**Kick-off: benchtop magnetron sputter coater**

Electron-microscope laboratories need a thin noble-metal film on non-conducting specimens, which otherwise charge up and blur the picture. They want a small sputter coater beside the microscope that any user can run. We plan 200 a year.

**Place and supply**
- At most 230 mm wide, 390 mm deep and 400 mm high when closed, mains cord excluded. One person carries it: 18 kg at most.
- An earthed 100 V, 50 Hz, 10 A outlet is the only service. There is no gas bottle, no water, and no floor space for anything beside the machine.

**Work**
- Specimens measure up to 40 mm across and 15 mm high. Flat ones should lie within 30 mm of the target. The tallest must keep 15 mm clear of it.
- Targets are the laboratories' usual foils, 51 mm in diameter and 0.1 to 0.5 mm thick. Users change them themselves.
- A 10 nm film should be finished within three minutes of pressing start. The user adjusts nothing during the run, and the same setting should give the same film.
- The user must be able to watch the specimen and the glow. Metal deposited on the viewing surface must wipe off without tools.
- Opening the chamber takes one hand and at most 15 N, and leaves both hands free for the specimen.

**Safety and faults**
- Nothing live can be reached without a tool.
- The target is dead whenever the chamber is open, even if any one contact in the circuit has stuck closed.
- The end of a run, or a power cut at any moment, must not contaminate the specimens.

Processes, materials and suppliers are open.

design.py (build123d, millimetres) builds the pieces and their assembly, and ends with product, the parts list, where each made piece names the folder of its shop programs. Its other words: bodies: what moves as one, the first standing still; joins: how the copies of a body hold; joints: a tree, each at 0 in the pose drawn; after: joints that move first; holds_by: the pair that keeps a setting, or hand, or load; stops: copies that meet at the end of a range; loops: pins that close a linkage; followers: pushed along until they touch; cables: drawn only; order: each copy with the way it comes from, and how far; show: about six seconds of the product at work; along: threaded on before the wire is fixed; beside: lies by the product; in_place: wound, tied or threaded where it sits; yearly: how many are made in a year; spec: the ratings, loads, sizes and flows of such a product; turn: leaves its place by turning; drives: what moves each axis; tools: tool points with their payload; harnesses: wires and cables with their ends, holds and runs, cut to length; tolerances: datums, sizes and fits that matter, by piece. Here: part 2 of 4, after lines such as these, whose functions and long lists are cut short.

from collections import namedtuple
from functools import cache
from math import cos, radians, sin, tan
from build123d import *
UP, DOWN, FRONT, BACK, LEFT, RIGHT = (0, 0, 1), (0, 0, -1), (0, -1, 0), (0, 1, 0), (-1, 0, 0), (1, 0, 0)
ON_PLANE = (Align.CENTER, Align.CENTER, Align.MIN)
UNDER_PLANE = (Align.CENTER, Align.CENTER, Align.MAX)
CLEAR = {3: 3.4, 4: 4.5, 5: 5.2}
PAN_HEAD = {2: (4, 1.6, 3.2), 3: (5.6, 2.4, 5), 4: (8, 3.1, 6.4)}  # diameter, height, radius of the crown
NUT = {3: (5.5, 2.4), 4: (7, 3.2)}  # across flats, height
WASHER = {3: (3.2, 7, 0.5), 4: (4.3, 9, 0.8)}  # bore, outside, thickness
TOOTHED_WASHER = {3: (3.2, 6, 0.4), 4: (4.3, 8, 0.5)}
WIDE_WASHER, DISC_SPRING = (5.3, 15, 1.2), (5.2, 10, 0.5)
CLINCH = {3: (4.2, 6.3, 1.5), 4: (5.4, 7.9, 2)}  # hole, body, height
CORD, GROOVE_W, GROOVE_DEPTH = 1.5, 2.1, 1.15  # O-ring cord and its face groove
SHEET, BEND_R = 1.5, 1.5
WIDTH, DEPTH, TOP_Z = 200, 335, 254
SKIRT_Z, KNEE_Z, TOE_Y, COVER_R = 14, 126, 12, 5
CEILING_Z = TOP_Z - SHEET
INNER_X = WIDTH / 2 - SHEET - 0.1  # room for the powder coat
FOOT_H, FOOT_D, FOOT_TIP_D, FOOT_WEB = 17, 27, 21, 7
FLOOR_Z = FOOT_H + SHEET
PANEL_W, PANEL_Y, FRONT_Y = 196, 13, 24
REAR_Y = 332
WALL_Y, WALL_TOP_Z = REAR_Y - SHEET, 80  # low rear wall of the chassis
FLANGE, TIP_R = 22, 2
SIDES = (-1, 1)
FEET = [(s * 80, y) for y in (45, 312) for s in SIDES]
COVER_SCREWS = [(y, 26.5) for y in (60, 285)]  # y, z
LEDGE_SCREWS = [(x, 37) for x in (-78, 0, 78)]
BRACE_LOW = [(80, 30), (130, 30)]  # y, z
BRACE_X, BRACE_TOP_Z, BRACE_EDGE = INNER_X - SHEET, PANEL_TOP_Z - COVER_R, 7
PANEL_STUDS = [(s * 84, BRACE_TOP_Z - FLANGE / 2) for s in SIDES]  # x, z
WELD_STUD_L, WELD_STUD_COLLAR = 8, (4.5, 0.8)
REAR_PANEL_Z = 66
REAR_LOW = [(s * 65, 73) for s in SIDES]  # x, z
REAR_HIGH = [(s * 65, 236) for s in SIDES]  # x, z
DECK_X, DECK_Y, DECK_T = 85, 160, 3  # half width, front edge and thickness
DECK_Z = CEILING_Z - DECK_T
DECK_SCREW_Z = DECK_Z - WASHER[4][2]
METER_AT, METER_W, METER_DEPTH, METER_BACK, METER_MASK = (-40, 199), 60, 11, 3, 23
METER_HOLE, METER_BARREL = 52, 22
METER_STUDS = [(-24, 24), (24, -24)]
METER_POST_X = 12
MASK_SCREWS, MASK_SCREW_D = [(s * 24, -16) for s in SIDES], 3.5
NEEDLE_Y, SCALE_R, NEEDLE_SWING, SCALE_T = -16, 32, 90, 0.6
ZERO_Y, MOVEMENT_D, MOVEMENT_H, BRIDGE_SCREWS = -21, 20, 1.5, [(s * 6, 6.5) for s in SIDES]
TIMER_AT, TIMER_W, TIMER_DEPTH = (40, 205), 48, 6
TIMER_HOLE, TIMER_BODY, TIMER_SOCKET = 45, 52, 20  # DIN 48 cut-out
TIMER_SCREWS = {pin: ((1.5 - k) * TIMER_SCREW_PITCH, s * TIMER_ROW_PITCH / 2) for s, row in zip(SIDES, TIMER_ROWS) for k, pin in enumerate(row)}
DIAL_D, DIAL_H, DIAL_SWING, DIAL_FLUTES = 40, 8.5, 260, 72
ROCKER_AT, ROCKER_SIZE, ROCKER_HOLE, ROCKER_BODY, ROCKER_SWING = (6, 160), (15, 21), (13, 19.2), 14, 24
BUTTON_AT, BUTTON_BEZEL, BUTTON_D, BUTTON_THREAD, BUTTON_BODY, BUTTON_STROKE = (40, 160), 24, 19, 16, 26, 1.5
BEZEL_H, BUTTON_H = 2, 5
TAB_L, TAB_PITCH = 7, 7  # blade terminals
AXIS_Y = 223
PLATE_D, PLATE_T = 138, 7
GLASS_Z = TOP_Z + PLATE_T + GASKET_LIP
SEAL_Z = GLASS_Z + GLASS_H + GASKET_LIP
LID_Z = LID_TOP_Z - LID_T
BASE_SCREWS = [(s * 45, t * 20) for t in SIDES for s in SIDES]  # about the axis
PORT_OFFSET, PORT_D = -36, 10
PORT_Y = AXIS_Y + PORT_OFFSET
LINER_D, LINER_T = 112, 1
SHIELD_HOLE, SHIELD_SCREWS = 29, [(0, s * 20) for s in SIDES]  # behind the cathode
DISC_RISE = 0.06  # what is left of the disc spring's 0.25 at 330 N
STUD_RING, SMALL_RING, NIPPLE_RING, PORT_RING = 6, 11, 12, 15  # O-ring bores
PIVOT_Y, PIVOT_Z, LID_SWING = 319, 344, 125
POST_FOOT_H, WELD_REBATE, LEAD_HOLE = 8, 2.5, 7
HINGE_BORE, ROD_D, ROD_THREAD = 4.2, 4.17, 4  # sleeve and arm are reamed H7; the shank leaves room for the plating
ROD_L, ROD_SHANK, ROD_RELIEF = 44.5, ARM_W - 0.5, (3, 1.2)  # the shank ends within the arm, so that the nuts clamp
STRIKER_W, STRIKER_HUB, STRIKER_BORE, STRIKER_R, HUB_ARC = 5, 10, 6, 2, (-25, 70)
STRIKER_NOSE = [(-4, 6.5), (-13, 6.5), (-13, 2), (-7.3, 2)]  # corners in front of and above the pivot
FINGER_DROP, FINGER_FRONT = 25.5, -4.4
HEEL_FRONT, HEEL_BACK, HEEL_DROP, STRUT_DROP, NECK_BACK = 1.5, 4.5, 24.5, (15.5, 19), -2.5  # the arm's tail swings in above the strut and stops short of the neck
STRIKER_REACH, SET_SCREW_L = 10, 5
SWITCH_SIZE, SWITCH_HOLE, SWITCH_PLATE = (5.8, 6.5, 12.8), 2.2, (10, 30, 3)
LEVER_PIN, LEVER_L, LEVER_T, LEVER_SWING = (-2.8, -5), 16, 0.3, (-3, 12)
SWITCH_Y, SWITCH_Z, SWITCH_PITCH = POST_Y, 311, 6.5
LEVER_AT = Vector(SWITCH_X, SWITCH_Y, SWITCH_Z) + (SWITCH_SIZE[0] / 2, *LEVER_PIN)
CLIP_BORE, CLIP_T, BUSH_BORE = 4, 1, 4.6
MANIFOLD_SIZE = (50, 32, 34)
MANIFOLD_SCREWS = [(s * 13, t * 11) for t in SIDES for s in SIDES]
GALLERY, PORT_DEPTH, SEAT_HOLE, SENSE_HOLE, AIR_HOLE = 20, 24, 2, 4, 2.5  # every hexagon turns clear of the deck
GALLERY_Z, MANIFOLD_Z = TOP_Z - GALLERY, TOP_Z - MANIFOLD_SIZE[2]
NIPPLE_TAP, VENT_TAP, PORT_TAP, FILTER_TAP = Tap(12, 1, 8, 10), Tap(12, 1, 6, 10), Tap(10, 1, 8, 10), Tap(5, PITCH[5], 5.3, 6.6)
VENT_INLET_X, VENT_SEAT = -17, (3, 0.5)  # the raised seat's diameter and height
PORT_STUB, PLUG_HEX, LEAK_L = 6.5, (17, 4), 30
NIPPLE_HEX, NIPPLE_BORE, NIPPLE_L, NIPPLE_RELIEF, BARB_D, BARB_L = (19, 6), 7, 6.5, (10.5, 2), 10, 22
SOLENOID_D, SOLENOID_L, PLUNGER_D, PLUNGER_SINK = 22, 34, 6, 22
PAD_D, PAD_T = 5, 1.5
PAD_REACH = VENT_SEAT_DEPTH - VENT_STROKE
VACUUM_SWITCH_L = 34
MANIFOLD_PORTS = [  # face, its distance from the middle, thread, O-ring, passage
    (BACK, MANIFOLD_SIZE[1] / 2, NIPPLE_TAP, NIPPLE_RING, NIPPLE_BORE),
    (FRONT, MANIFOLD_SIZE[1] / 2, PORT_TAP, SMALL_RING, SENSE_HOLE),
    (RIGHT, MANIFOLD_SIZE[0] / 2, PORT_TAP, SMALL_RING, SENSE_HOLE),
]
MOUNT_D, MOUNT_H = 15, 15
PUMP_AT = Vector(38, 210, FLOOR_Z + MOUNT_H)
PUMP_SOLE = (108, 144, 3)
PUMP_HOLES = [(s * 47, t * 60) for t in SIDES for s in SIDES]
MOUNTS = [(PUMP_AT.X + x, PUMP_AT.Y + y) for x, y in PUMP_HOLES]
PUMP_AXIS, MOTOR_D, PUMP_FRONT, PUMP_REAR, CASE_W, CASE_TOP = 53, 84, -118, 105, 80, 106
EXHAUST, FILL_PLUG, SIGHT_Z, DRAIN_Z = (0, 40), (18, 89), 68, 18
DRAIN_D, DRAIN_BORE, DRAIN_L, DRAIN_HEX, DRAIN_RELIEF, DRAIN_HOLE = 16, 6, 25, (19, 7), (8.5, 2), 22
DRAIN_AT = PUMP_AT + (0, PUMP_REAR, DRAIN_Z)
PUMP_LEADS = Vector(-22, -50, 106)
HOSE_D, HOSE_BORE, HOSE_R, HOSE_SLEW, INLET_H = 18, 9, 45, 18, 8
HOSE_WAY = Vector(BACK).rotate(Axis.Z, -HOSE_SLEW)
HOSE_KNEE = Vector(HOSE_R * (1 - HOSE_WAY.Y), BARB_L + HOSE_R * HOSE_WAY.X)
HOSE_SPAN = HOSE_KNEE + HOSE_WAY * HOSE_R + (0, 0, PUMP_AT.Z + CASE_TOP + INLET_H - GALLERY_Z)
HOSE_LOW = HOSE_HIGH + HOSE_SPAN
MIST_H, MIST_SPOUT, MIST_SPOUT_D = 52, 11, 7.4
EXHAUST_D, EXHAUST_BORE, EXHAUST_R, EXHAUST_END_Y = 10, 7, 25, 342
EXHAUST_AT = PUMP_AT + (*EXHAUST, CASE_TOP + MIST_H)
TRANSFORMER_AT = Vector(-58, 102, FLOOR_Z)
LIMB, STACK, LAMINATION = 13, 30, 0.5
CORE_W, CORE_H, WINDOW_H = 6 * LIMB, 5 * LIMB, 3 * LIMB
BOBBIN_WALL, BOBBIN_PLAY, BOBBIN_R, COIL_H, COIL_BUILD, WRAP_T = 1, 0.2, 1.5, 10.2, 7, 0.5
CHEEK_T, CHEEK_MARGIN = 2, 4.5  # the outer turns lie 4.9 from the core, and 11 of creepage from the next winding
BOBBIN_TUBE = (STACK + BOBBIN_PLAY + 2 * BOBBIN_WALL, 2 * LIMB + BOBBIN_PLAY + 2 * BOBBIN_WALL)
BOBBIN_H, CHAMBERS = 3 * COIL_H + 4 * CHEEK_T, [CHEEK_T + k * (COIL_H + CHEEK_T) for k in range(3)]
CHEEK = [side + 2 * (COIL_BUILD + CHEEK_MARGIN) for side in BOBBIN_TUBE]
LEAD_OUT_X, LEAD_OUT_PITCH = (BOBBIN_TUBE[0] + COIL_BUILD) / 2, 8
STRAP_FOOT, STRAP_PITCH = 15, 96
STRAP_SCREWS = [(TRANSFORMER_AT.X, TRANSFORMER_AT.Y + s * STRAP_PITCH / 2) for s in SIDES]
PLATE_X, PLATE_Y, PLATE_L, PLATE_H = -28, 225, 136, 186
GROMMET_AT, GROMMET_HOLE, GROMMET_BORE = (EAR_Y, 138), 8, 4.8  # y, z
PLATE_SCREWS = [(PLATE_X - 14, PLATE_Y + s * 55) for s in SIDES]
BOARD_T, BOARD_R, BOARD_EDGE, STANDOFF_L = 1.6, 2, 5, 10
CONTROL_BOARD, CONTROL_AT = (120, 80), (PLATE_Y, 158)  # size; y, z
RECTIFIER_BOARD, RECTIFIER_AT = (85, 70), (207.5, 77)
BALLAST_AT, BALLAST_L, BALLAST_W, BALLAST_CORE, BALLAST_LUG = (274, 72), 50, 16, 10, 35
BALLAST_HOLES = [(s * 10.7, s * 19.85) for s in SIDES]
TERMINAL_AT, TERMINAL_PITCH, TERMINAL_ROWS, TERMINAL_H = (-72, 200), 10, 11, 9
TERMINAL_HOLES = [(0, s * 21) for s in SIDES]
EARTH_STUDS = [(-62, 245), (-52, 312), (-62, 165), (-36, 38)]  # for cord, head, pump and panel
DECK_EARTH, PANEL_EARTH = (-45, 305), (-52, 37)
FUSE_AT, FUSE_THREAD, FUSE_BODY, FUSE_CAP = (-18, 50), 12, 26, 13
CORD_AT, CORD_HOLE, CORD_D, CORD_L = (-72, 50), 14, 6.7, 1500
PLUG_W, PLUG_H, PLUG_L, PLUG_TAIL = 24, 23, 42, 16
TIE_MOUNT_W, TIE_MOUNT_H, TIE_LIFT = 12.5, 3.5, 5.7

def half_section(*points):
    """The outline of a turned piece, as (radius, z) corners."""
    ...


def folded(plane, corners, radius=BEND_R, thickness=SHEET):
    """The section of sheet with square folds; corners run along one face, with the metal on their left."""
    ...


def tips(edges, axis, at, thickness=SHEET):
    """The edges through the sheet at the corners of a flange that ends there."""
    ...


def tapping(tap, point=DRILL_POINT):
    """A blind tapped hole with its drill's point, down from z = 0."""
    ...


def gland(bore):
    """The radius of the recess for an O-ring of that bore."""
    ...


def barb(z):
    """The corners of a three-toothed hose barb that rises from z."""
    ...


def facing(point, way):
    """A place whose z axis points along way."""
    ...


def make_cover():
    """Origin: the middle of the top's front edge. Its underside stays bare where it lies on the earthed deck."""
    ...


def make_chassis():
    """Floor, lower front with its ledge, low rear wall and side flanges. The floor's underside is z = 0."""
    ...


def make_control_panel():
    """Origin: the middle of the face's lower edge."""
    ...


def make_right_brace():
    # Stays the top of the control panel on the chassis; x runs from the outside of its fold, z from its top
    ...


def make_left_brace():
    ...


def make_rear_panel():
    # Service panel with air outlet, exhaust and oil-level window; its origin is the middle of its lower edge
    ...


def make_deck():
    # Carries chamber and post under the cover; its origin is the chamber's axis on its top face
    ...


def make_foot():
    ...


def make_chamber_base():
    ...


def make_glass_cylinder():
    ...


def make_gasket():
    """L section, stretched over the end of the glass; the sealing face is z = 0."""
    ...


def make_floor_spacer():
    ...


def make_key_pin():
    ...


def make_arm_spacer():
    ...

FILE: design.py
def make_hinge_rod(d=ROD_D):
    # Its plain shank fits the sleeve and both walls of the arm; the ends are M4
    shank, major, root, shoulder, end = d / 2, ROD_THREAD / 2, ROD_RELIEF[0] / 2, ROD_SHANK / 2, ROD_L / 2
    relief = shoulder + ROD_RELIEF[1]
    half = [(shank, shoulder - shank + major), (major, shoulder), (root, shoulder), (root, relief), (major, relief), (major, end - major + root), (root, end), (0, end)]
    with BuildPart() as rod:
        revolve(half_section(*[(r, -z) for r, z in reversed(half)], *half))
    return rod.part


def make_interlock_striker():
    """Bell crank that hangs free on the hinge sleeve; x points to the rear, y up.

    In the lid's last 7 degrees the arm bears on the set screw in its nose, and its finger works the switch, whose spring returns it.
    With the glass lifted out, its heel lands on the stop screw and carries the lid while the switch still has travel in hand.
    Setting: hold the lever solid on the switch, run the stop screw up to the heel and three quarters of a turn further;
    then set the nose's screw so that a 0.5 feeler passes at the heel when the lid lies on its gasket.
    """
    back, (over, under) = LEVER_AT.Y - LEVER_T / 2 - PIVOT_Y, STRUT_DROP
    finger = [(FINGER_FRONT, -FINGER_DROP), (back, -FINGER_DROP)]
    arch = [(back, -under), (HEEL_FRONT, -under)]
    heel = [(HEEL_FRONT, -HEEL_DROP), (HEEL_BACK, -HEEL_DROP), (HEEL_BACK, -over)]
    neck, hip, nape = (NECK_BACK, -over), *(Vector(STRIKER_HUB / 2, 0).rotate(Axis.Z, angle) for angle in HUB_ARC)
    with BuildPart() as striker:
        with BuildSketch() as outline:
            with BuildLine():
                Polyline(nape, *STRIKER_NOSE, *finger, *arch, *heel, neck, hip)
                ThreePointArc(hip, (STRIKER_HUB / 2, 0), nape)
            make_face()
            fillet([outline.vertices().sort_by_distance(corner)[0] for corner in (STRIKER_NOSE[-1], *arch, neck)], STRIKER_R)
        extrude(amount=STRIKER_W / 2, both=True)
        Hole(STRIKER_BORE / 2)
        with Locations(facing((-STRIKER_REACH, 0, 0), BACK)):
            Hole(1.5)
    return striker.part


def make_lid_switch():
    # Sealed snap switch; its origin lies between its screws
    thick, deep, high = SWITCH_SIZE
    with BuildPart() as switch:
        with Locations((thick / 2, LEVER_PIN[0] + 1 + deep / 2, 0)):
            Box(thick, deep, high)
        with Locations((thick / 2, *LEVER_PIN)):
            with GridLocations(thick - 0.8, 0, 2, 1):
                Box(0.8, 2.4, 2.4)
            Cylinder(0.53, thick, rotation=(0, 90, 0), mode=Mode.SUBTRACT)
        with Locations(Plane.YZ), GridLocations(0, SWITCH_PITCH, 1, 2):
            Hole(1)
    return switch.part


def make_lid_switch_lever():
    # Its origin is its pin
    with BuildPart() as lever:
        Box(4, LEVER_T, LEVER_L, align=ON_PLANE)
        Cylinder(0.5, SWITCH_SIZE[0] - 0.2, rotation=(0, 90, 0))
    return lever.part


def switch_plate(hole):
    # One on each side of the lid switch; above it they guide the striker
    with BuildPart() as plate:
        Box(*SWITCH_PLATE, align=ON_PLANE)
        with GridLocations(0, SWITCH_PITCH, 1, 2):
            Hole(hole / 2)
    return plate.part


def make_switch_packing():
    """Keeps switch and striker out of the tube's corner."""
    return switch_plate(SWITCH_HOLE)


def make_nut_plate():
    """Takes both M2 screws of the lid switch."""
    return switch_plate(2)


def make_lead_bush():
    # Its bead springs out above the post's foot
    hole, bore, grip, lip = LEAD_HOLE / 2, BUSH_BORE / 2, DECK_T + POST_FOOT_H, 1.2
    with BuildPart() as bush:
        revolve(half_section((bore, -lip), (hole + lip, -lip), (hole + lip, 0), (hole, 0), (hole, grip), (hole + lip, grip),
                             (hole + lip, grip + lip), (hole - 0.5, grip + 2 * lip), (bore, grip + 2 * lip)))
    return bush.part


# Vacuum line


def make_manifold():
    """Origin: the pumping port on its top face."""
    length, width, height = MANIFOLD_SIZE
    with BuildPart() as block:
        Box(length, width, height, align=UNDER_PLANE)
        Hole(PORT_D / 2, PORT_DEPTH)
        with BuildSketch():
            Circle((PORT_RING + CORD + GROOVE_W) / 2)
            Circle((PORT_RING + CORD - GROOVE_W) / 2, mode=Mode.SUBTRACT)
        extrude(amount=-GROOVE_DEPTH, mode=Mode.SUBTRACT)
        with Locations(MANIFOLD_SCREWS):
            Hole(CLEAR[4] / 2)
        # Hose nipple, vacuum switch and air leak
        for way, reach, tap, ring, bore in MANIFOLD_PORTS:
            with Locations(facing(Vector(way) * reach - (0, 0, GALLERY), way)):
                CounterBoreHole(bore / 2, gland(ring), GROOVE_DEPTH, reach)
                add(tapping(tap, point=0), mode=Mode.SUBTRACT)
        # Port for a test gauge
        with Locations(facing((0, 0, -height), DOWN)):
            CounterBoreHole((PORT_TAP.d - PORT_TAP.pitch) / 2, gland(SMALL_RING), GROOVE_DEPTH, height - GALLERY)
            add(tapping(PORT_TAP, point=0), mode=Mode.SUBTRACT)
        # Vent valve with a raised seat; it breathes through the filter
        with Locations(facing((-length / 2, 0, -GALLERY), LEFT)):
            add(tapping(VENT_TAP, point=0), mode=Mode.SUBTRACT)
            with Locations((0, 0, -VENT_TAP.drilled)):
                Cylinder(VENT_SEAT[0] / 2, VENT_SEAT[1], align=ON_PLANE)
            Hole(SEAT_HOLE / 2, length / 2)
        with Locations(facing((VENT_INLET_X, 0, -height), DOWN)):
            add(tapping(FILTER_TAP), mode=Mode.SUBTRACT)
            Hole(AIR_HOLE / 2, height - GALLERY)
    return block.part


def make_hose_nipple():
    flats, high = NIPPLE_HEX
    major, root, relief = NIPPLE_TAP.d / 2, NIPPLE_RELIEF[0] / 2, -NIPPLE_RELIEF[1]
    with BuildPart() as nipple:
        add(hexagon(flats, high))
        revolve(half_section((0, -NIPPLE_L), (root, -NIPPLE_L), (major, major - root - NIPPLE_L), (major, relief), (root, relief), (root, high),
                             *barb(high), (0, high + BARB_L)))
        Hole(NIPPLE_BORE / 2)
    return nipple.part


def make_air_leak():
    """A capillary of 0.04 x 24 behind its own filter lets in 0.75 Pa L/s, against which the pump holds 7 Pa. Nothing is set."""
    stub = PORT_TAP.d / 2
    with BuildPart() as leak:
        add(hexagon(17, 6))
        revolve(half_section((0, -PORT_STUB), (stub, -PORT_STUB), (stub, 6), (6, 6), (6, LEAK_L - 0.5), (5.5, LEAK_L), (0, LEAK_L)))
        with Locations((0, 0, LEAK_L)):
            Hole(4, 1)
        with Locations(facing((0, 0, -PORT_STUB), DOWN)):
            Hole(SENSE_HOLE / 2, PORT_STUB)
    return leak.part


def make_port_plug():
    with BuildPart() as plug:
        add(hexagon(*PLUG_HEX))
        Cylinder(PORT_TAP.d / 2, PORT_STUB, align=UNDER_PLANE)
    return plug.part


def make_drain_tube():
    """Leads the pump's oil out through the rear wall; its hexagon is the drip edge. The sealing face on the pump is z = 0."""
    flats, high = DRAIN_HEX
    major, root, relief = PORT_TAP.d / 2, DRAIN_RELIEF[0] / 2, -DRAIN_RELIEF[1]
    with BuildPart() as tube:
        revolve(half_section((0, -PORT_STUB), (root, -PORT_STUB), (major, major - root - PORT_STUB), (major, relief), (root, relief), (root, 0),
                             (DRAIN_D / 2, 0), (DRAIN_D / 2, DRAIN_L - high), (0, DRAIN_L - high)))
        with Locations((0, 0, DRAIN_L - high)):
            add(hexagon(flats, high))
        with Locations((0, 0, DRAIN_L)):
            CounterBoreHole(DRAIN_BORE / 2, gland(SMALL_RING), GROOVE_DEPTH)
            add(tapping(PORT_TAP, point=0), mode=Mode.SUBTRACT)
    return tube.part


def make_vent_solenoid():
    with BuildPart() as solenoid:
        add(hexagon(SOLENOID_D + 2, 4))
        with Locations((0, 0, 4)):
            Cylinder(SOLENOID_D / 2, SOLENOID_L - 4, align=ON_PLANE)
        chamfer(solenoid.edges().sort_by(Axis.Z)[-1], 1)
        Cylinder(6, 4.5, align=UNDER_PLANE)
        with Locations((0, 0, PLUNGER_SINK)):
            Cylinder(PLUNGER_D / 2 + 0.05, SOLENOID_L, align=UNDER_PLANE, mode=Mode.SUBTRACT)
    return solenoid.part


def make_vent_plunger():
    with BuildPart() as plunger:
        with Locations((0, 0, PLUNGER_SINK)):
            Cylinder(PLUNGER_D / 2, PLUNGER_SINK + PAD_REACH - PAD_T, align=UNDER_PLANE)
        chamfer(plunger.edges().sort_by(Axis.Z)[0], 0.3)
    return plunger.part


def make_vent_pad():
    with BuildPart() as pad:
        Cylinder(PAD_D / 2, PAD_T, align=ON_PLANE)
    return pad.part


def make_vent_filter():
    with BuildPart() as sinter:
        add(hexagon(8, 3))
        revolve(half_section((0, -4), (2.5, -4), (2.5, 3), (3.5, 3), (2.5, 12), (0, 12)))
        Hole(1.25)
    return sinter.part


def make_vacuum_switch():
    with BuildPart() as switch:
        add(hexagon(19, 6))
        revolve(half_section((2, 4), (2, -PORT_STUB), (5, -PORT_STUB), (5, 6), (12, 6), (12, VACUUM_SWITCH_L - 2), (10, VACUUM_SWITCH_L), (0, VACUUM_SWITCH_L), (0, 4)))
        Cylinder(2, 4, align=ON_PLANE, mode=Mode.SUBTRACT)
        with Locations((0, 0, VACUUM_SWITCH_L)), GridLocations(10, 0, 2, 1):
            Box(0.8, 4.8, TAB_L, align=ON_PLANE)
    return switch.part


def make_vacuum_hose():
    """From the manifold's end at the origin it slews aside, and turns down on to the pump's inlet."""
    plumb = HOSE_KNEE + HOSE_WAY * HOSE_R - (0, 0, HOSE_R)
    with BuildPart() as hose:
        with BuildLine():
            Line((0, 0), (0, BARB_L))
            TangentArc((0, BARB_L), HOSE_KNEE, tangent=BACK)
            TangentArc(HOSE_KNEE, plumb, tangent=HOSE_WAY)
            Line(plumb, HOSE_SPAN)
        with BuildSketch(Plane.XZ):
            Circle(HOSE_D / 2)
            Circle(HOSE_BORE / 2, mode=Mode.SUBTRACT)
        sweep()
    return hose.part


def make_exhaust_hose():
    """Takes what passes the mist filter out of the cabinet."""
    bent = (0, EXHAUST_R, MIST_SPOUT + EXHAUST_R)
    with BuildPart() as hose:
        with BuildLine():
            Line((0, 0, 0), (0, 0, MIST_SPOUT))
            TangentArc((0, 0, MIST_SPOUT), bent, tangent=UP)
            Line(bent, (0, EXHAUST_END_Y - EXHAUST_AT.Y, bent[2]))
        with BuildSketch():
            Circle(EXHAUST_D / 2)
            Circle(EXHAUST_BORE / 2, mode=Mode.SUBTRACT)
        sweep()
    return hose.part


def make_hose_clamp():
    with BuildPart() as clamp:
        Cylinder(HOSE_D / 2 + 0.7, 8)
        with Locations((HOSE_D / 2 + 3.5, 0)):
            Box(7, 11, 9)
            Cylinder(3, 18, rotation=(90, 0, 0))
        Hole(HOSE_D / 2 - 0.1)
    return clamp.part


def make_pump():
    """Oil-sealed vane pump with its motor, lying along y; the oil case is at the rear."""
    def across(y):
        return Plane(origin=(0, y, PUMP_AXIS), x_dir=RIGHT, z_dir=BACK)

    cowl, block = 24, 14
    with BuildPart() as pump:
        with BuildSketch():
            RectangleRounded(*PUMP_SOLE[:2], 6)
            with Locations(PUMP_HOLES):
                Circle(CLEAR[4] / 2, mode=Mode.SUBTRACT)
        extrude(amount=PUMP_SOLE[2])
        # Bearing block and oil case
        Box(CASE_W + 4, 2 * block, CASE_TOP + 2, align=ON_PLANE)
        with BuildSketch(Plane.XZ), Locations((0, CASE_TOP)):
            RectangleRounded(CASE_W, CASE_TOP - 6, 8, align=(Align.CENTER, Align.MAX))
            with Locations((0, -CASE_TOP / 2)), GridLocations(0, 10, 1, 7):
                Rectangle(CASE_W + 4, 3)
        extrude(amount=-PUMP_REAR)
        # Finned motor, fan cowl and capacitor box
        with BuildSketch(across(-block)):
            Circle(MOTOR_D / 2 - 4)
            with PolarLocations(MOTOR_D / 2 - 3, 20):
                Rectangle(5, 2.5)
        extrude(amount=PUMP_FRONT + cowl + block - 4)
        with BuildSketch(across(PUMP_FRONT)):
            Circle(MOTOR_D / 2)
            Circle(MOTOR_D / 2 - 1.2, mode=Mode.SUBTRACT)
        extrude(amount=cowl)
        with BuildSketch(across(PUMP_FRONT)):
            Circle(MOTOR_D / 2)
            with PolarLocations(25, 16):
                SlotOverall(22, 4, mode=Mode.SUBTRACT)
        extrude(amount=1.2)
        with Locations((0, PUMP_LEADS.Y, PUMP_LEADS.Z - 3)):
            Box(-2 * PUMP_LEADS.X, 56, 34)
        # Upright inlet
        inlet = HOSE_LOW - PUMP_AT - (0, 0, INLET_H)
        with BuildSketch(Plane(inlet, RIGHT, FRONT)):
            Polygon((NIPPLE_BORE / 2, 0), (9, 0), (9, INLET_H), *barb(INLET_H), (NIPPLE_BORE / 2, INLET_H + BARB_L), align=None)
        revolve(axis=Axis(inlet, UP))
        # Exhaust port, fill plug, sight glass and drain port
        with Locations((*EXHAUST, CASE_TOP)):
            Hole(8, 12)
        with Locations((*FILL_PLUG, CASE_TOP)):
            add(hexagon(17, 8))
        with Locations(facing((0, PUMP_REAR, SIGHT_Z), BACK)):
            Cylinder(13, 4, align=ON_PLANE)
            with Locations((0, 0, 4)):
                Hole(10, 2)
        with Locations(facing((0, PUMP_REAR, DRAIN_Z), BACK)):
            CounterBoreHole(DRAIN_BORE / 2, gland(SMALL_RING), GROOVE_DEPTH, 2 * PORT_TAP.drilled)
            add(tapping(PORT_TAP, point=0), mode=Mode.SUBTRACT)
        with BuildSketch(across(PUMP_FRONT + 2)):
            Circle(5.05)
        extrude(amount=-PUMP_FRONT + 40, mode=Mode.SUBTRACT)
    return pump.part


def make_pump_rotor():
    """Shaft and cooling fan, along z from the fan's face."""
    with BuildPart() as rotor:
        with BuildSketch():
            Circle(11)
            with PolarLocations(23, 7):
                Rectangle(28, 1.5)
        extrude(amount=13)
        Cylinder(5, -PUMP_FRONT + 38, align=ON_PLANE)
    return rotor.part


def make_mist_filter():
    spout, tip = MIST_SPOUT_D / 2, MIST_H + MIST_SPOUT
    with BuildPart() as can:
        add(hexagon(22, 6))
        revolve(half_section((0, -9), (8, -9), (8, 6), (15, 6), (17, 8), (17, MIST_H - 2), (15, MIST_H), (spout, MIST_H),
                             (spout, tip - 4), (spout + 0.3, tip - 4), (spout - 0.4, tip), (0, tip)))
        Hole(2.5)
    return can.part


def make_pump_mount():
    """Rubber bobbin, tapped M4 below, with an M4 stud above."""
    with BuildPart() as mount:
        Cylinder(MOUNT_D / 2, MOUNT_H, align=ON_PLANE)
        Cylinder(2, MOUNT_H + 10, align=ON_PLANE)
        Cylinder(2, 6, align=ON_PLANE, mode=Mode.SUBTRACT)
    return mount.part


# Transformer


def make_core_e():
    with BuildPart() as core:
        with BuildSketch():
            Rectangle(CORE_W, CORE_H - LIMB, align=(Align.CENTER, Align.MIN))
            with Locations((0, LIMB + WINDOW_H / 2)), GridLocations(3 * LIMB, 0, 2, 1):
                Rectangle(LIMB, WINDOW_H, mode=Mode.SUBTRACT)
        extrude(amount=STACK / 2, both=True)
    return core.part


def make_core_i():
    with BuildPart() as core:
        with BuildSketch() as leaf:
            Rectangle(CORE_W, LIMB, align=(Align.CENTER, Align.MIN))
            fillet(leaf.vertices().group_by(Axis.Y)[-1], 2)
        extrude(amount=STACK / 2, both=True)
    return core.part


def make_bobbin():
    """The primary lies in the middle chamber; each half of the secondary has an outer one, and its leads leave by a slot in that cheek."""
    with BuildPart() as bobbin:
        with BuildSketch():
            RectangleRounded(*BOBBIN_TUBE, BOBBIN_R)
        extrude(amount=BOBBIN_H)
        with Locations([(0, 0, z) for z in (*CHAMBERS, BOBBIN_H)]):
            Box(*CHEEK, CHEEK_T, align=UNDER_PLANE)
        with Locations([(-CHEEK[0] / 2, 0, z) for z in (0, BOBBIN_H)]):
            Box(2 * (COIL_BUILD + CHEEK_MARGIN), 1.5 * LEAD_OUT_PITCH, 2 * CHEEK_T, mode=Mode.SUBTRACT)
        Box(STACK + BOBBIN_PLAY, 2 * LIMB + BOBBIN_PLAY, BOBBIN_H, align=ON_PLANE, mode=Mode.SUBTRACT)
    return bobbin.part


def winding(inner, outer):
    """What lies between two builds in one chamber of the bobbin."""
    with BuildPart() as coil:
        with BuildSketch():
            for build, mode in ((outer, Mode.ADD), (inner, Mode.SUBTRACT)):
                RectangleRounded(*[side + 2 * build for side in BOBBIN_TUBE], BOBBIN_R + build, mode=mode)
        extrude(amount=COIL_H)
    return coil.part


def make_primary_winding():
    return winding(0, COIL_BUILD)


def make_secondary_winding():
    return winding(0, COIL_BUILD)


def make_coil_wrap():
    return winding(COIL_BUILD, COIL_BUILD + WRAP_T)

def make_primary_wrap():
    with BuildPart() as wrap:
        add(make_coil_wrap())
        with BuildSketch(Plane.YZ), Locations((0, COIL_H / 2)):  # the leads come out between the laps
            SlotCenterToCenter(LEAD_OUT_PITCH, 4)
        extrude(amount=CHEEK[0], mode=Mode.SUBTRACT)
    return wrap.part


def make_transformer_clamp():
    half, toe = CORE_W / 2 + 0.15, CORE_W / 2 + STRAP_FOOT
    with BuildPart() as clamp:
        extrude(folded(Plane.YZ, [(-toe, 0), (-half, 0), (-half, CORE_H), (half, CORE_H), (half, 0), (toe, 0)]), STACK / 2, both=True)
        fillet(tips(clamp.edges(), Axis.Y, toe) + tips(clamp.edges(), Axis.Y, -toe), TIP_R)
        with GridLocations(0, STRAP_PITCH, 1, 2):
            Hole(2.5)
    return clamp.part


# Electrics


def board_holes(size, at=(0, 0)):
    return [(at[0] + s * (size[0] / 2 - BOARD_EDGE), at[1] + t * (size[1] / 2 - BOARD_EDGE)) for t in SIDES for s in SIDES]


BOARD_POSTS = board_holes(CONTROL_BOARD, CONTROL_AT) + board_holes(RECTIFIER_BOARD, RECTIFIER_AT)
BALLAST_SCREWS = [(BALLAST_AT[0] - x, BALLAST_AT[1] + y) for x, y in BALLAST_HOLES]


def bare_board(size):
    with BuildPart() as board:
        with BuildSketch():
            RectangleRounded(*size, BOARD_R)
            with Locations(board_holes(size)):
                Circle(1.6, mode=Mode.SUBTRACT)
        extrude(amount=BOARD_T)
    return board.part


def make_control_board():
    return bare_board(CONTROL_BOARD)


def make_rectifier_board():
    return bare_board(RECTIFIER_BOARD)


def make_ballast_resistor():
    """The finned aluminium case."""
    with BuildPart() as resistor:
        with BuildSketch(Plane.XZ):
            RectangleRounded(BALLAST_W, BALLAST_W, 1, align=(Align.CENTER, Align.MIN))
            with Locations((0, BALLAST_W)), GridLocations(3.5, 0, 4, 1):
                Rectangle(1.5, 4, mode=Mode.SUBTRACT)
            with Locations((0, BALLAST_W / 2)):
                Circle(BALLAST_CORE / 2, mode=Mode.SUBTRACT)
        extrude(amount=BALLAST_L / 2, both=True)
        with Locations(BALLAST_HOLES):
            Box(8, 10, 2, align=ON_PLANE)
            Hole(CLEAR[3] / 2)
    return resistor.part


def make_ballast_element():
    """The winding in its insulating moulding, with a 4.8 blade at each end."""
    with BuildPart() as element:
        Cylinder(BALLAST_CORE / 2, BALLAST_L + 4)
        Box(0.8, 4.8, 2 * BALLAST_LUG)
    return element.part


def make_terminal_block():
    """Three-way barrier strip along y."""
    with BuildPart() as strip:
        Box(22, 50, 4, align=ON_PLANE)
        Box(22, 3 * TERMINAL_PITCH, TERMINAL_H, align=ON_PLANE)
        with GridLocations(0, TERMINAL_PITCH, 1, 4):
            Box(22, 1.5, TERMINAL_H + 6, align=ON_PLANE)
        with Locations((0, 0, TERMINAL_H)), GridLocations(TERMINAL_ROWS, TERMINAL_PITCH, 2, 3):
            Cylinder(3, 2.5, align=ON_PLANE)
        with Locations(TERMINAL_HOLES):
            Hole(CLEAR[3] / 2)
    return strip.part


def make_fuse_holder():
    """For a 5 x 20 cartridge."""
    thread = FUSE_THREAD / 2
    with BuildPart() as holder:
        revolve(half_section((0, -FUSE_BODY), (5, -FUSE_BODY), (5, -10), (thread, -10), (thread, 0), (8, 0), (8, 4), (6.5, 4), (6, FUSE_CAP), (0, FUSE_CAP)))
        with Locations((0, 0, -FUSE_BODY)), GridLocations(TAB_PITCH, 0, 2, 1):
            Box(0.5, 4.8, TAB_L, align=UNDER_PLANE)
    return holder.part


def make_tie_mount():
    with BuildPart() as mount:
        Box(TIE_MOUNT_W, TIE_MOUNT_W, 1, align=ON_PLANE)
        Box(7, 7, TIE_MOUNT_H, align=ON_PLANE)
        with Locations((0, 0, 1)), PolarLocations(0, 2, angular_range=180):
            Box(7, 3.2, 1.5, align=ON_PLANE, mode=Mode.SUBTRACT)
    return mount.part


def make_grommet():
    with BuildPart() as grommet:
        Cylinder(GROMMET_HOLE / 2 + 1.5, SHEET + 3)
        fillet(grommet.edges().filter_by(GeomType.CIRCLE), 1)
        Cylinder(GROMMET_HOLE, SHEET, mode=Mode.SUBTRACT)
        Cylinder(GROMMET_HOLE / 2, SHEET)
        Hole(GROMMET_BORE / 2)
    return grommet.part


def make_cord_bush():
    """Snap-in strain relief."""
    hole, bore = CORD_HOLE / 2, CORD_D / 2
    with BuildPart() as bush:
        revolve(half_section((bore, -8), (hole - 1, -8), (hole + 0.4, -SHEET - 0.5), (hole + 0.4, -SHEET), (hole, -SHEET), (hole, 0), (9, 0), (9, 2), (6, 5), (bore, 5)))
    return bush.part


def make_mains_plug():
    """Lies on the bench; the cord leaves at the origin, and z points to the pins."""
    with BuildPart() as plug:
        with BuildSketch(Plane.XY.offset(PLUG_L)):
            RectangleRounded(PLUG_W, PLUG_H, 7)
        extrude(amount=PLUG_TAIL - PLUG_L)
        chamfer(plug.edges().group_by(Axis.Z)[0], 4)
        Cone(CORD_D / 2 + 1, CORD_D / 2 + 3, PLUG_TAIL, align=ON_PLANE)
        # Blades and earth pin to JIS C 8303 (NEMA 5-15P)
        with Locations((0, 5, PLUG_L)):
            with GridLocations(12.7, 0, 2, 1):
                Box(1.5, 6.35, 17, align=ON_PLANE)
            with Locations((0, -11.9)):
                Cylinder(4.75 / 2, 21, align=ON_PLANE)
    return plug.part


# Panel instruments: z points out of the panel, y up


def meter_outline(inset, low, high, z):
    """The meter's rounded square, inset, between two heights."""
    with BuildSketch(Plane.XY.offset(z)) as outline:
        RectangleRounded(METER_W - 2 * inset, METER_W - 2 * inset, 3.5 - inset)
        with Locations((0, (low + high) / 2)):
            Rectangle(METER_W + 2, high - low, mode=Mode.INTERSECT)
    return outline.sketch


def meter_hooks():
    # The window's two catches in the back plate
    with BuildSketch(Plane.XZ.offset(-METER_W / 4)) as hooks:
        for s in SIDES:
            corners = [(0, METER_BACK), (0, 0.8), (1.3, 1.8), (0.8, 1.8), (0.8, METER_BACK)]
            Polygon(*[(s * (METER_W / 2 - inset), z) for inset, z in corners], align=None)
    return hooks.sketch


def make_meter_case():
    half, edge = METER_W / 2, METER_MASK - METER_W / 2
    with BuildPart() as case:
        extrude(meter_outline(0, -half, edge, 0), METER_DEPTH)
        chamfer(case.edges().group_by(Axis.Z)[-1], 0.5)
        extrude(meter_outline(0, -half, half, 0), METER_BACK)
        extrude(meter_outline(1.5, -half, edge, METER_BACK), METER_DEPTH - METER_BACK - 2, mode=Mode.SUBTRACT)
        extrude(meter_hooks(), 3, both=True, mode=Mode.SUBTRACT)
        with Locations((0, ZERO_Y, METER_DEPTH)):
            Hole(2, 2)
        # Two flush screw heads
        with BuildSketch(Plane.XY.offset(METER_DEPTH)), Locations(MASK_SCREWS):
            Circle(MASK_SCREW_D / 2 + 0.25)
            Circle(MASK_SCREW_D / 2, mode=Mode.SUBTRACT)
            with PolarLocations(0, 2, angular_range=180):
                Rectangle(2, 0.5)
        extrude(amount=-0.6, mode=Mode.SUBTRACT)
        # Barrel, fixing studs and terminal posts
        Cylinder(METER_HOLE / 2 - 0.25, METER_BARREL, align=UNDER_PLANE)
        with Locations(METER_STUDS):
            Cylinder(1.5, 10, align=UNDER_PLANE)
        with Locations((0, 0, -METER_BARREL)), GridLocations(2 * METER_POST_X, 0, 2, 1):
            Box(4.8, 0.8, TAB_L, align=UNDER_PLANE)
        with Locations((0, NEEDLE_Y, METER_BACK)):
            Hole(1.05, 4)
    return case.part


def make_meter_movement():
    """The frame of the moving coil, which shows in the arch of the scale."""
    with BuildPart() as movement:
        with BuildSketch():
            Circle(MOVEMENT_D / 2)
            with PolarLocations(6.5, 4):
                Circle(2, mode=Mode.SUBTRACT)
        extrude(amount=MOVEMENT_H - 0.7)
        Cylinder(3.5, MOVEMENT_H, align=ON_PLANE)
        with Locations(BRIDGE_SCREWS):
            Cylinder(1.8, MOVEMENT_H, align=ON_PLANE)
            with Locations((0, 0, MOVEMENT_H)):
                Box(0.5, 3.6, 0.8, mode=Mode.SUBTRACT)
        Hole(1.05)
    return movement.part


def make_meter_scale():
    with BuildPart() as plate:
        extrude(meter_outline(1.7, NEEDLE_Y, METER_W / 2, METER_BACK), SCALE_T)
        extrude(meter_outline(0.9, METER_MASK - METER_W / 2, METER_W / 2, METER_BACK), SCALE_T)
        with Locations((0, NEEDLE_Y)):
            Hole(12)
        with BuildSketch(Plane.XY.offset(METER_BACK + SCALE_T)), Locations((0, NEEDLE_Y)):
            for count, length, width in ((26, 2.5, 0.3), (6, 4, 0.5)):
                with PolarLocations(SCALE_R + length / 2, count, 90 - NEEDLE_SWING / 2, NEEDLE_SWING, endpoint=True):
                    Rectangle(length, width)
        extrude(amount=-0.3, mode=Mode.SUBTRACT)
    return plate.part


def make_meter_window():
    half, edge = METER_W / 2, METER_MASK - METER_W / 2
    with BuildPart() as window:
        extrude(meter_outline(0, edge, half, METER_BACK), METER_DEPTH - METER_BACK)
        chamfer(window.edges().group_by(Axis.Z)[-1].sort_by(Axis.Y)[1:], 1)
        extrude(meter_outline(1.5, edge, half, METER_BACK), METER_DEPTH - METER_BACK - 1.5, mode=Mode.SUBTRACT)
        extrude(meter_outline(0.8, edge, half, METER_BACK), SCALE_T, mode=Mode.SUBTRACT)
        extrude(meter_hooks(), 3, both=True)
    return window.part


def make_meter_needle():
    with BuildPart() as needle:
        with Locations((0, 0, -4)):
            Cylinder(1, 6, align=ON_PLANE)
        with BuildSketch(Plane.XY.offset(2)):
            Circle(2.5)
            Rectangle(0.5, SCALE_R + 4, align=(Align.CENTER, Align.MIN))
        extrude(amount=0.5)
    return needle.part


def make_meter_zero_screw():
    with BuildPart() as screw:
        revolve(half_section((0, -2.8), (3, -2.8), (3, -2), (1.95, -2), (1.95, 0), (4.5, 0), (4, 0.8), (2.5, 0.8), (2.5, 1.5), (0, 1.5)))
        with Locations((0, 0, 1.5)):
            Box(5, 0.7, 1.2, mode=Mode.SUBTRACT)
    return screw.part


def make_timer_case():
    side = TIMER_HOLE - 0.4
    with BuildPart() as case:
        with BuildSketch():
            RectangleRounded(TIMER_W, TIMER_W, 1)
        extrude(amount=TIMER_DEPTH)
        chamfer(case.edges().group_by(Axis.Z)[-1], 0.6)
        # Scale and two lamp windows
        with BuildSketch(Plane.XY.offset(TIMER_DEPTH)):
            for count, length, width in ((61, 1.6, 0.3), (7, 2.8, 0.5)):
                with PolarLocations(17 - length / 2, count, 90 - DIAL_SWING / 2, DIAL_SWING, endpoint=True):
                    Rectangle(length, width)
            with PolarLocations(23, 2, 132, 14, endpoint=True):
                SlotOverall(3.6, 1.8, rotation=90)
        extrude(amount=-0.4, mode=Mode.SUBTRACT)
        # Index lug above the dial, and the seam of the front cover
        with Locations((0, DIAL_D / 2 + 1.3, TIMER_DEPTH)):
            Box(4, 1.6, 1.5, align=ON_PLANE)
        with BuildSketch(Plane.XY.offset(TIMER_DEPTH - 2)):
            Rectangle(TIMER_W + 1, TIMER_W + 1)
            RectangleRounded(TIMER_W - 0.5, TIMER_W - 0.5, 1, mode=Mode.SUBTRACT)
        extrude(amount=0.3, mode=Mode.SUBTRACT)
        with Locations((0, 0, TIMER_DEPTH)):
            Hole(3.05, 6)
        # Body and octal socket
        Box(side, side, TIMER_BODY, align=UNDER_PLANE)
        Box(40, 40, TIMER_BODY + TIMER_SOCKET, align=UNDER_PLANE)
        with Locations((0, 0, -TIMER_BODY - TIMER_SOCKET)), Locations(*TIMER_SCREWS.values()):
            Box(5, 5, 2, mode=Mode.SUBTRACT)
    return case.part


def make_timer_dial():
    """Clear dish on a plain collar, with a fluted rim for the fingers."""
    rim = DIAL_D / 2
    with BuildPart() as dial:
        revolve(half_section((3, 0.2), (rim, 0.2), (rim, 2), (rim - 0.7, 2), (rim - 1, DIAL_H - 0.5), (rim - 1.5, DIAL_H), (rim - 2.5, DIAL_H),
                             (rim - 3, 1.2), (3, 1.2)))
        with BuildSketch(Plane.XY.offset(DIAL_H)), PolarLocations(rim - 0.4, DIAL_FLUTES):
            RegularPolygon(0.9, 3, rotation=180)
        extrude(amount=2 - DIAL_H, mode=Mode.SUBTRACT)
    return dial.part


def make_timer_knob():
    with BuildPart() as knob:
        revolve(half_section((0, -6), (3, -6), (3, 1.2), (9.5, 1.2), (9.5, 2), (5.5, 2), (5.2, DIAL_H), (4.7, DIAL_H + 0.5), (0, DIAL_H + 0.5)))
        with BuildSketch(Plane.XY.offset(1.2)):
            Polygon((-0.9, 5), (0.9, 5), (0.3, 16.5), (-0.3, 16.5), align=None)
        extrude(amount=1.3)
    return knob.part


def make_timer_clip():
    with BuildPart() as clip:
        with BuildSketch():
            RectangleRounded(TIMER_W + 1, TIMER_W + 8, 2)
            Rectangle(TIMER_HOLE - 0.4, TIMER_HOLE - 0.4, mode=Mode.SUBTRACT)
        extrude(amount=-12)
    return clip.part


def make_power_switch():
    wide, high = ROCKER_HOLE[0] - 0.2, ROCKER_HOLE[1] - 0.1
    with BuildPart() as switch:
        with BuildSketch():
            RectangleRounded(*ROCKER_SIZE, 1)
        extrude(amount=2)
        chamfer(switch.edges().group_by(Axis.Z)[-1], 0.6)
        # Body, snap tabs and four blades
        Box(wide, high, ROCKER_BODY, align=UNDER_PLANE)
        with BuildSketch(Plane.YZ):
            Polygon((-high / 2 - 0.5, -SHEET), (-high / 2, -8), (high / 2, -8), (high / 2 + 0.5, -SHEET), align=None)
        extrude(amount=3, both=True)
        with Locations((0, 0, -ROCKER_BODY)), GridLocations(TAB_PITCH, 10, 2, 2):
            Box(0.8, 4.8, TAB_L, align=UNDER_PLANE)
        Box(10.6, 16, 12, mode=Mode.SUBTRACT)
        Cylinder(1.05, 12, rotation=(0, 90, 0), mode=Mode.SUBTRACT)
    return switch.part


def make_power_rocker():
    with BuildPart() as rocker:
        with BuildSketch(Plane.YZ):
            with BuildLine():
                Polyline((-7.4, 3.6), (-7.4, -2), (7.4, -2), (7.4, 3.6))
                ThreePointArc((7.4, 3.6), (0, 2.8), (-7.4, 3.6))
            make_face()
            Circle(7.8, mode=Mode.INTERSECT)
        extrude(amount=5.2, both=True)
        Cylinder(1, 11.9, rotation=(0, 90, 0))
    return rocker.part


def make_start_switch():
    bezel, well, thread = BUTTON_BEZEL / 2, BUTTON_D / 2 + 0.25, BUTTON_THREAD / 2
    with BuildPart() as switch:
        revolve(half_section((0, -BUTTON_BODY), (7, -BUTTON_BODY), (7, -12), (thread, -12), (thread, 0), (bezel, 0), (bezel, 1),
                             (well + 0.6, BEZEL_H), (well, BEZEL_H), (well, 0.5), (4.05, 0.5), (4.05, -12), (0, -12)))
        with Locations((0, 0, -BUTTON_BODY)), GridLocations(8, 0, 2, 1):
            Box(0.5, 2.8, TAB_L, align=UNDER_PLANE)
    return switch.part


def make_start_button():
    under = 0.5 + BUTTON_STROKE
    with BuildPart() as button:
        revolve(half_section((0, -8), (4, -8), (4, under), (BUTTON_D / 2, under), (BUTTON_D / 2, BUTTON_H), (0, BUTTON_H)))
        fillet(button.edges().filter_by(GeomType.CIRCLE).sort_by(Axis.Z)[-1], 1)
    return button.part


# Standard parts


@cache
def hexagon(flats, height):
    corner = flats / 2 / cos(radians(30))
    bevel = (corner - flats / 2) * tan(radians(30))
    with BuildPart() as blank:
        with BuildSketch():
            RegularPolygon(corner, 6)
        extrude(amount=height)
        land = flats / 2 - 0.1
        revolve(half_section((0, 0), (land, 0), (corner + 0.1, bevel + 0.1), (corner + 0.1, height - bevel - 0.1), (land, height), (0, height)), mode=Mode.INTERSECT)
    return blank.part


@cache
def make_nut(d, flats, height):
    with BuildPart() as nut:
        add(hexagon(flats, height))
        Hole(d / 2)
    return nut.part


def make_lock_nut():
    """M4, with a nylon insert."""
    with BuildPart() as nut:
        add(hexagon(*NUT[4]))
        with Locations((0, 0, NUT[4][1])):
            Cone(3.3, 2.8, 1.8, align=ON_PLANE)
        Hole(2)
    return nut.part


def make_dome_nut():
    with BuildPart() as nut:
        Cylinder(3.3, 8, align=ON_PLANE)
        fillet(nut.edges().sort_by(Axis.Z)[-1], 3.2)
        add(hexagon(*NUT[4]))
        Cylinder(2, 4.8, align=ON_PLANE, mode=Mode.SUBTRACT)
    return nut.part


@cache
def make_pan_screw(d, length):
    across, high, crown = PAN_HEAD[d]
    with BuildPart() as screw:
        with Locations((0, 0, high - crown)):
            Sphere(crown)
        Cylinder(across / 2, 2 * high, align=ON_PLANE, mode=Mode.INTERSECT)
        Cylinder(d / 2, length, align=UNDER_PLANE)
        for plane in (Plane.XZ, Plane.YZ):
            with BuildSketch(plane):
                Polygon((-d / 2, high), (-d / 8, 0.3 * high), (d / 8, 0.3 * high), (d / 2, high), align=None)
            extrude(amount=d / 10, both=True, mode=Mode.SUBTRACT)
    return screw.part


@cache
def make_cap_screw(length):
    """M4."""
    with BuildPart() as screw:
        revolve(half_section((0, -length), (2, -length), (2, 0), (3.5, 0), (3.5, 3.6), (3.1, 4), (0, 4)))
        with BuildSketch(Plane.XY.offset(4)):
            RegularPolygon(1.5, 6, major_radius=False)
        extrude(amount=-2.2, mode=Mode.SUBTRACT)
    return screw.part


def make_countersunk_screw(length):
    """M3."""
    with BuildPart() as screw:
        revolve(half_section((0, -length), (1.5, -length), (1.5, -1.86), (3.36, 0), (0, 0)))
        with BuildSketch():
            RegularPolygon(1, 6, major_radius=False)
        extrude(amount=-1.3, mode=Mode.SUBTRACT)
    return screw.part


def make_set_screw():
    """M3."""
    with BuildPart() as screw:
        Cylinder(1.5, SET_SCREW_L, align=UNDER_PLANE)
        chamfer(screw.edges().filter_by(GeomType.CIRCLE), 0.35)
        with BuildSketch():
            RegularPolygon(0.75, 6, major_radius=False)
        extrude(amount=-2, mode=Mode.SUBTRACT)
    return screw.part


@cache
def make_ring(bore, outside, height):
    """Washers, standoffs and the ring magnet."""
    with BuildPart() as ring:
        Cylinder(outside / 2, height, align=ON_PLANE)
        Hole(bore / 2)
    return ring.part


def make_disc_spring():
    """As fitted; it keeps both O-rings of the feedthrough squeezed as the PTFE creeps."""
    bore, outside, thickness = DISC_SPRING
    with BuildPart() as spring:
        revolve(half_section((bore / 2, DISC_RISE), (outside / 2, 0), (outside / 2, thickness), (bore / 2, thickness + DISC_RISE)))
    return spring.part


@cache
def make_toothed_washer(d):
    bore, outside, thickness = TOOTHED_WASHER[d]
    with BuildPart() as washer:
        with BuildSketch():
            Circle(outside / 2)
            with PolarLocations(outside / 2, 8):
                Rectangle(d / 2, d / 4, mode=Mode.SUBTRACT)
        extrude(amount=thickness)
        Hole(bore / 2)
    return washer.part


@cache
def make_clinch_nut(d):
    shank, body, high = CLINCH[d]
    with BuildPart() as nut:
        Cylinder(body / 2, high, align=ON_PLANE)
        Cylinder(shank / 2, 0.9, align=UNDER_PLANE)
        Hole(d / 2)
    return nut.part


@cache
def make_stud(d, length):
    with BuildPart() as stud:
        Cylinder(d / 2, length, align=ON_PLANE)
        chamfer(stud.edges().sort_by(Axis.Z)[-1], 0.12 * d)
    return stud.part


def make_weld_stud():
    """M3; welded to the back of the control panel, it leaves no mark on the face."""
    with BuildPart() as stud:
        add(make_stud(3, WELD_STUD_L))
        Cylinder(WELD_STUD_COLLAR[0] / 2, WELD_STUD_COLLAR[1], align=ON_PLANE)
    return stud.part


@cache
def make_o_ring(bore):
    with BuildPart() as ring:
        Torus((bore + CORD) / 2, CORD / 2)
    return ring.part


# Places


def on_axis(z, at=(0, 0)):
    return Pos(at[0], AXIS_Y + at[1], z)


def on_panel(at, out=0.0):
    return facing((at[0], PANEL_Y - out, at[1]), FRONT)


def behind_panel(at, out=0.0):
    return facing((at[0], PANEL_Y + SHEET + out, at[1]), BACK)


def on_plate(at, out=0.0):
    """On the board side of the electrics plate."""
    return facing((PLATE_X - SHEET - out, *at), LEFT)


def on_sides(x, places, outward=1):
    return [facing((s * x, y, z), (s * outward, 0, 0)) for s in SIDES for y, z in places]


def on_manifold(way, out=0.0):
    reach = MANIFOLD_SIZE[0 if way[0] else 1] / 2 + out
    return facing(Vector(0, PORT_Y, GALLERY_Z) + Vector(way) * reach, way)


if __name__ == "__main__":
    foot, gasket, mount, dome_nut, weld_stud = make_foot(), make_gasket(), make_pump_mount(), make_dome_nut(), make_weld_stud()
    floor_spacer, arm_spacer, hose_clamp, stool_screw = make_floor_spacer(), make_arm_spacer(), make_hose_clamp(), make_countersunk_screw(8)
    pump, transformer, meter = Pos(PUMP_AT), Pos(TRANSFORMER_AT), on_panel(METER_AT)
    pivot, tie_mount, lock_nut, key_pin = [(PIVOT_Y, PIVOT_Z)], make_tie_mount(), make_lock_nut(), make_key_pin()
    set_screw, shield_seats = make_set_screw(), [on_axis(LID_Z - LINER_T, at) * Rot(180, 0, 0) for at in SHIELD_SCREWS]
    on_teeth = {d: Pos(0, 0, size[2]) for d, size in TOOTHED_WASHER.items()}
    rear_seats, mount_seats = [facing((x, REAR_Y, z), BACK) for x, z in REAR_LOW + REAR_HIGH], [facing((x, y, FOOT_H), DOWN) for x, y in MOUNTS]
    strap_seats, plate_seats = ([Pos(x, y, FLOOR_Z + SHEET) for x, y in screws] for screws in (STRAP_SCREWS, PLATE_SCREWS))
    coil_wrap, half_secondary, chambers = make_coil_wrap(), make_secondary_winding(), [transformer * Pos(0, 0, LIMB + z) for z in CHAMBERS]
    drain, port_plug, in_gland = facing(DRAIN_AT, BACK), make_port_plug(), Pos(0, 0, -GROOVE_DEPTH / 2)
    plugged = [facing((0, PORT_Y, MANIFOLD_Z), DOWN), drain * Pos(0, 0, DRAIN_L)]
    earth_seats = [*[Pos(x, y, FLOOR_Z) for x, y in EARTH_STUDS], facing((*DECK_EARTH, DECK_Z), DOWN), Pos(*PANEL_EARTH, KNEE_Z + SHEET)]
    assembly = Compound(children=[
        Pos(0, 0, FOOT_H) * make_chassis(),  # Chassis-1
        Pos(0, 0, TOP_Z) * make_cover(),  # Cover-1
        Pos(0, PANEL_Y, KNEE_Z) * make_control_panel(),  # Control panel-1
        Pos(-BRACE_X, 0, BRACE_TOP_Z) * make_left_brace(),  # Left brace-1
        Pos(BRACE_X, 0, BRACE_TOP_Z) * make_right_brace(),  # Right brace-1
        facing((0, REAR_Y, REAR_PANEL_Z), FRONT) * make_rear_panel(),  # Rear panel-1
        on_axis(CEILING_Z) * make_deck(),  # Deck-1
        *[Pos(x, y) * foot for x, y in FEET],  # Foot
        *[facing((x, y, FOOT_H - FOOT_WEB), DOWN) * make_pan_screw(4, 12) for x, y in FEET],  # Foot screw
        *[Pos(x, y, FLOOR_Z) * make_clinch_nut(4) for x, y in FEET],  # Foot clinch nut
        *[facing((x, y, FOOT_H), DOWN) * make_clinch_nut(4) for x, y in STRAP_SCREWS + PLATE_SCREWS],  # Floor clinch nut
        *[place * make_clinch_nut(3) for place in on_sides(INNER_X - SHEET, COVER_SCREWS, -1)],  # Side clinch nut
        *[place * make_pan_screw(3, 6) for place in on_sides(WIDTH / 2, COVER_SCREWS)],  # Cover screw
        *[facing((x, y, KNEE_Z - SHEET), DOWN) * make_clinch_nut(3) for x, y in LEDGE_SCREWS],  # Ledge clinch nut
        *[Pos(x, y, KNEE_Z + SHEET) * make_pan_screw(3, 6) for x, y in LEDGE_SCREWS],  # Ledge screw
        *[place * make_stud(3, 10) for place in on_sides(INNER_X, BRACE_LOW, -1)],  # Chassis stud
        *[behind_panel(at) * weld_stud for at in PANEL_STUDS],  # Panel stud
        *[place * make_nut(3, *NUT[3]) for place in on_sides(INNER_X - 2 * SHEET, BRACE_LOW, -1)],  # Brace nut
        *[behind_panel(at, SHEET) * make_ring(*WASHER[3]) for at in PANEL_STUDS],  # Brace washer
        *[behind_panel(at, SHEET + WASHER[3][2]) * make_nut(3, *NUT[3]) for at in PANEL_STUDS],  # Brace nut
        *[facing((x, WALL_Y - SHEET, z), FRONT) * make_clinch_nut(3) for x, z in REAR_LOW],  # Rear clinch nut
        *[facing((x, WALL_Y - DECK_T, z), FRONT) * make_clinch_nut(3) for x, z in REAR_HIGH],  # Rear clinch nut
        *[seat * make_toothed_washer(3) for seat in rear_seats],  # Rear toothed washer
        *[seat * on_teeth[3] * make_pan_screw(3, 8) for seat in rear_seats],  # Rear screw

        meter * make_meter_case(),  # Meter case-1
        meter * make_meter_scale(),  # Meter scale-1
        meter * Pos(0, NEEDLE_Y, METER_BACK) * make_meter_movement(),  # Meter movement-1
        meter * make_meter_window(),  # Meter window-1
        meter * Pos(0, NEEDLE_Y, METER_BACK) * Rot(0, 0, NEEDLE_SWING / 2) * make_meter_needle(),  # Meter needle-1
        meter * Pos(0, ZERO_Y, METER_DEPTH) * make_meter_zero_screw(),  # Meter zero screw-1
        *[meter * facing((x, y, -SHEET), DOWN) * make_nut(3, *NUT[3]) for x, y in METER_STUDS],  # Meter nut
        on_panel(TIMER_AT) * make_timer_case(),  # Timer case-1
        on_panel(TIMER_AT, TIMER_DEPTH) * make_timer_dial(),  # Timer dial-1
        on_panel(TIMER_AT, TIMER_DEPTH) * make_timer_knob(),  # Timer knob-1
        on_panel(TIMER_AT, -SHEET) * make_timer_clip(),  # Timer clip-1
        on_panel(ROCKER_AT) * make_power_switch(),  # Power switch-1
        on_panel(ROCKER_AT) * Rot(ROCKER_SWING / 2, 0, 0) * make_power_rocker(),  # Power rocker-1
        on_panel(BUTTON_AT) * make_start_switch(),  # Start switch-1
        on_panel(BUTTON_AT) * make_start_button(),  # Start button-1
        behind_panel(BUTTON_AT) * make_nut(BUTTON_THREAD, 19, 3),  # Start switch nut-1

        on_axis(TOP_Z) * make_chamber_base(),  # Chamber base-1
        *[on_axis(DECK_SCREW_Z, at) * make_ring(*WASHER[4]) for at in BASE_SCREWS],  # Deck washer
        *[on_axis(DECK_SCREW_Z, at) * Rot(180, 0, 0) * make_cap_screw(12) for at in BASE_SCREWS],  # Base screw
        on_axis(TOP_Z + PLATE_T) * gasket,  # Gasket-1
        on_axis(GLASS_Z) * make_glass_cylinder(),  # Glass cylinder-1
        on_axis(SEAL_Z) * Rot(180, 0, 0) * gasket,  # Gasket-2
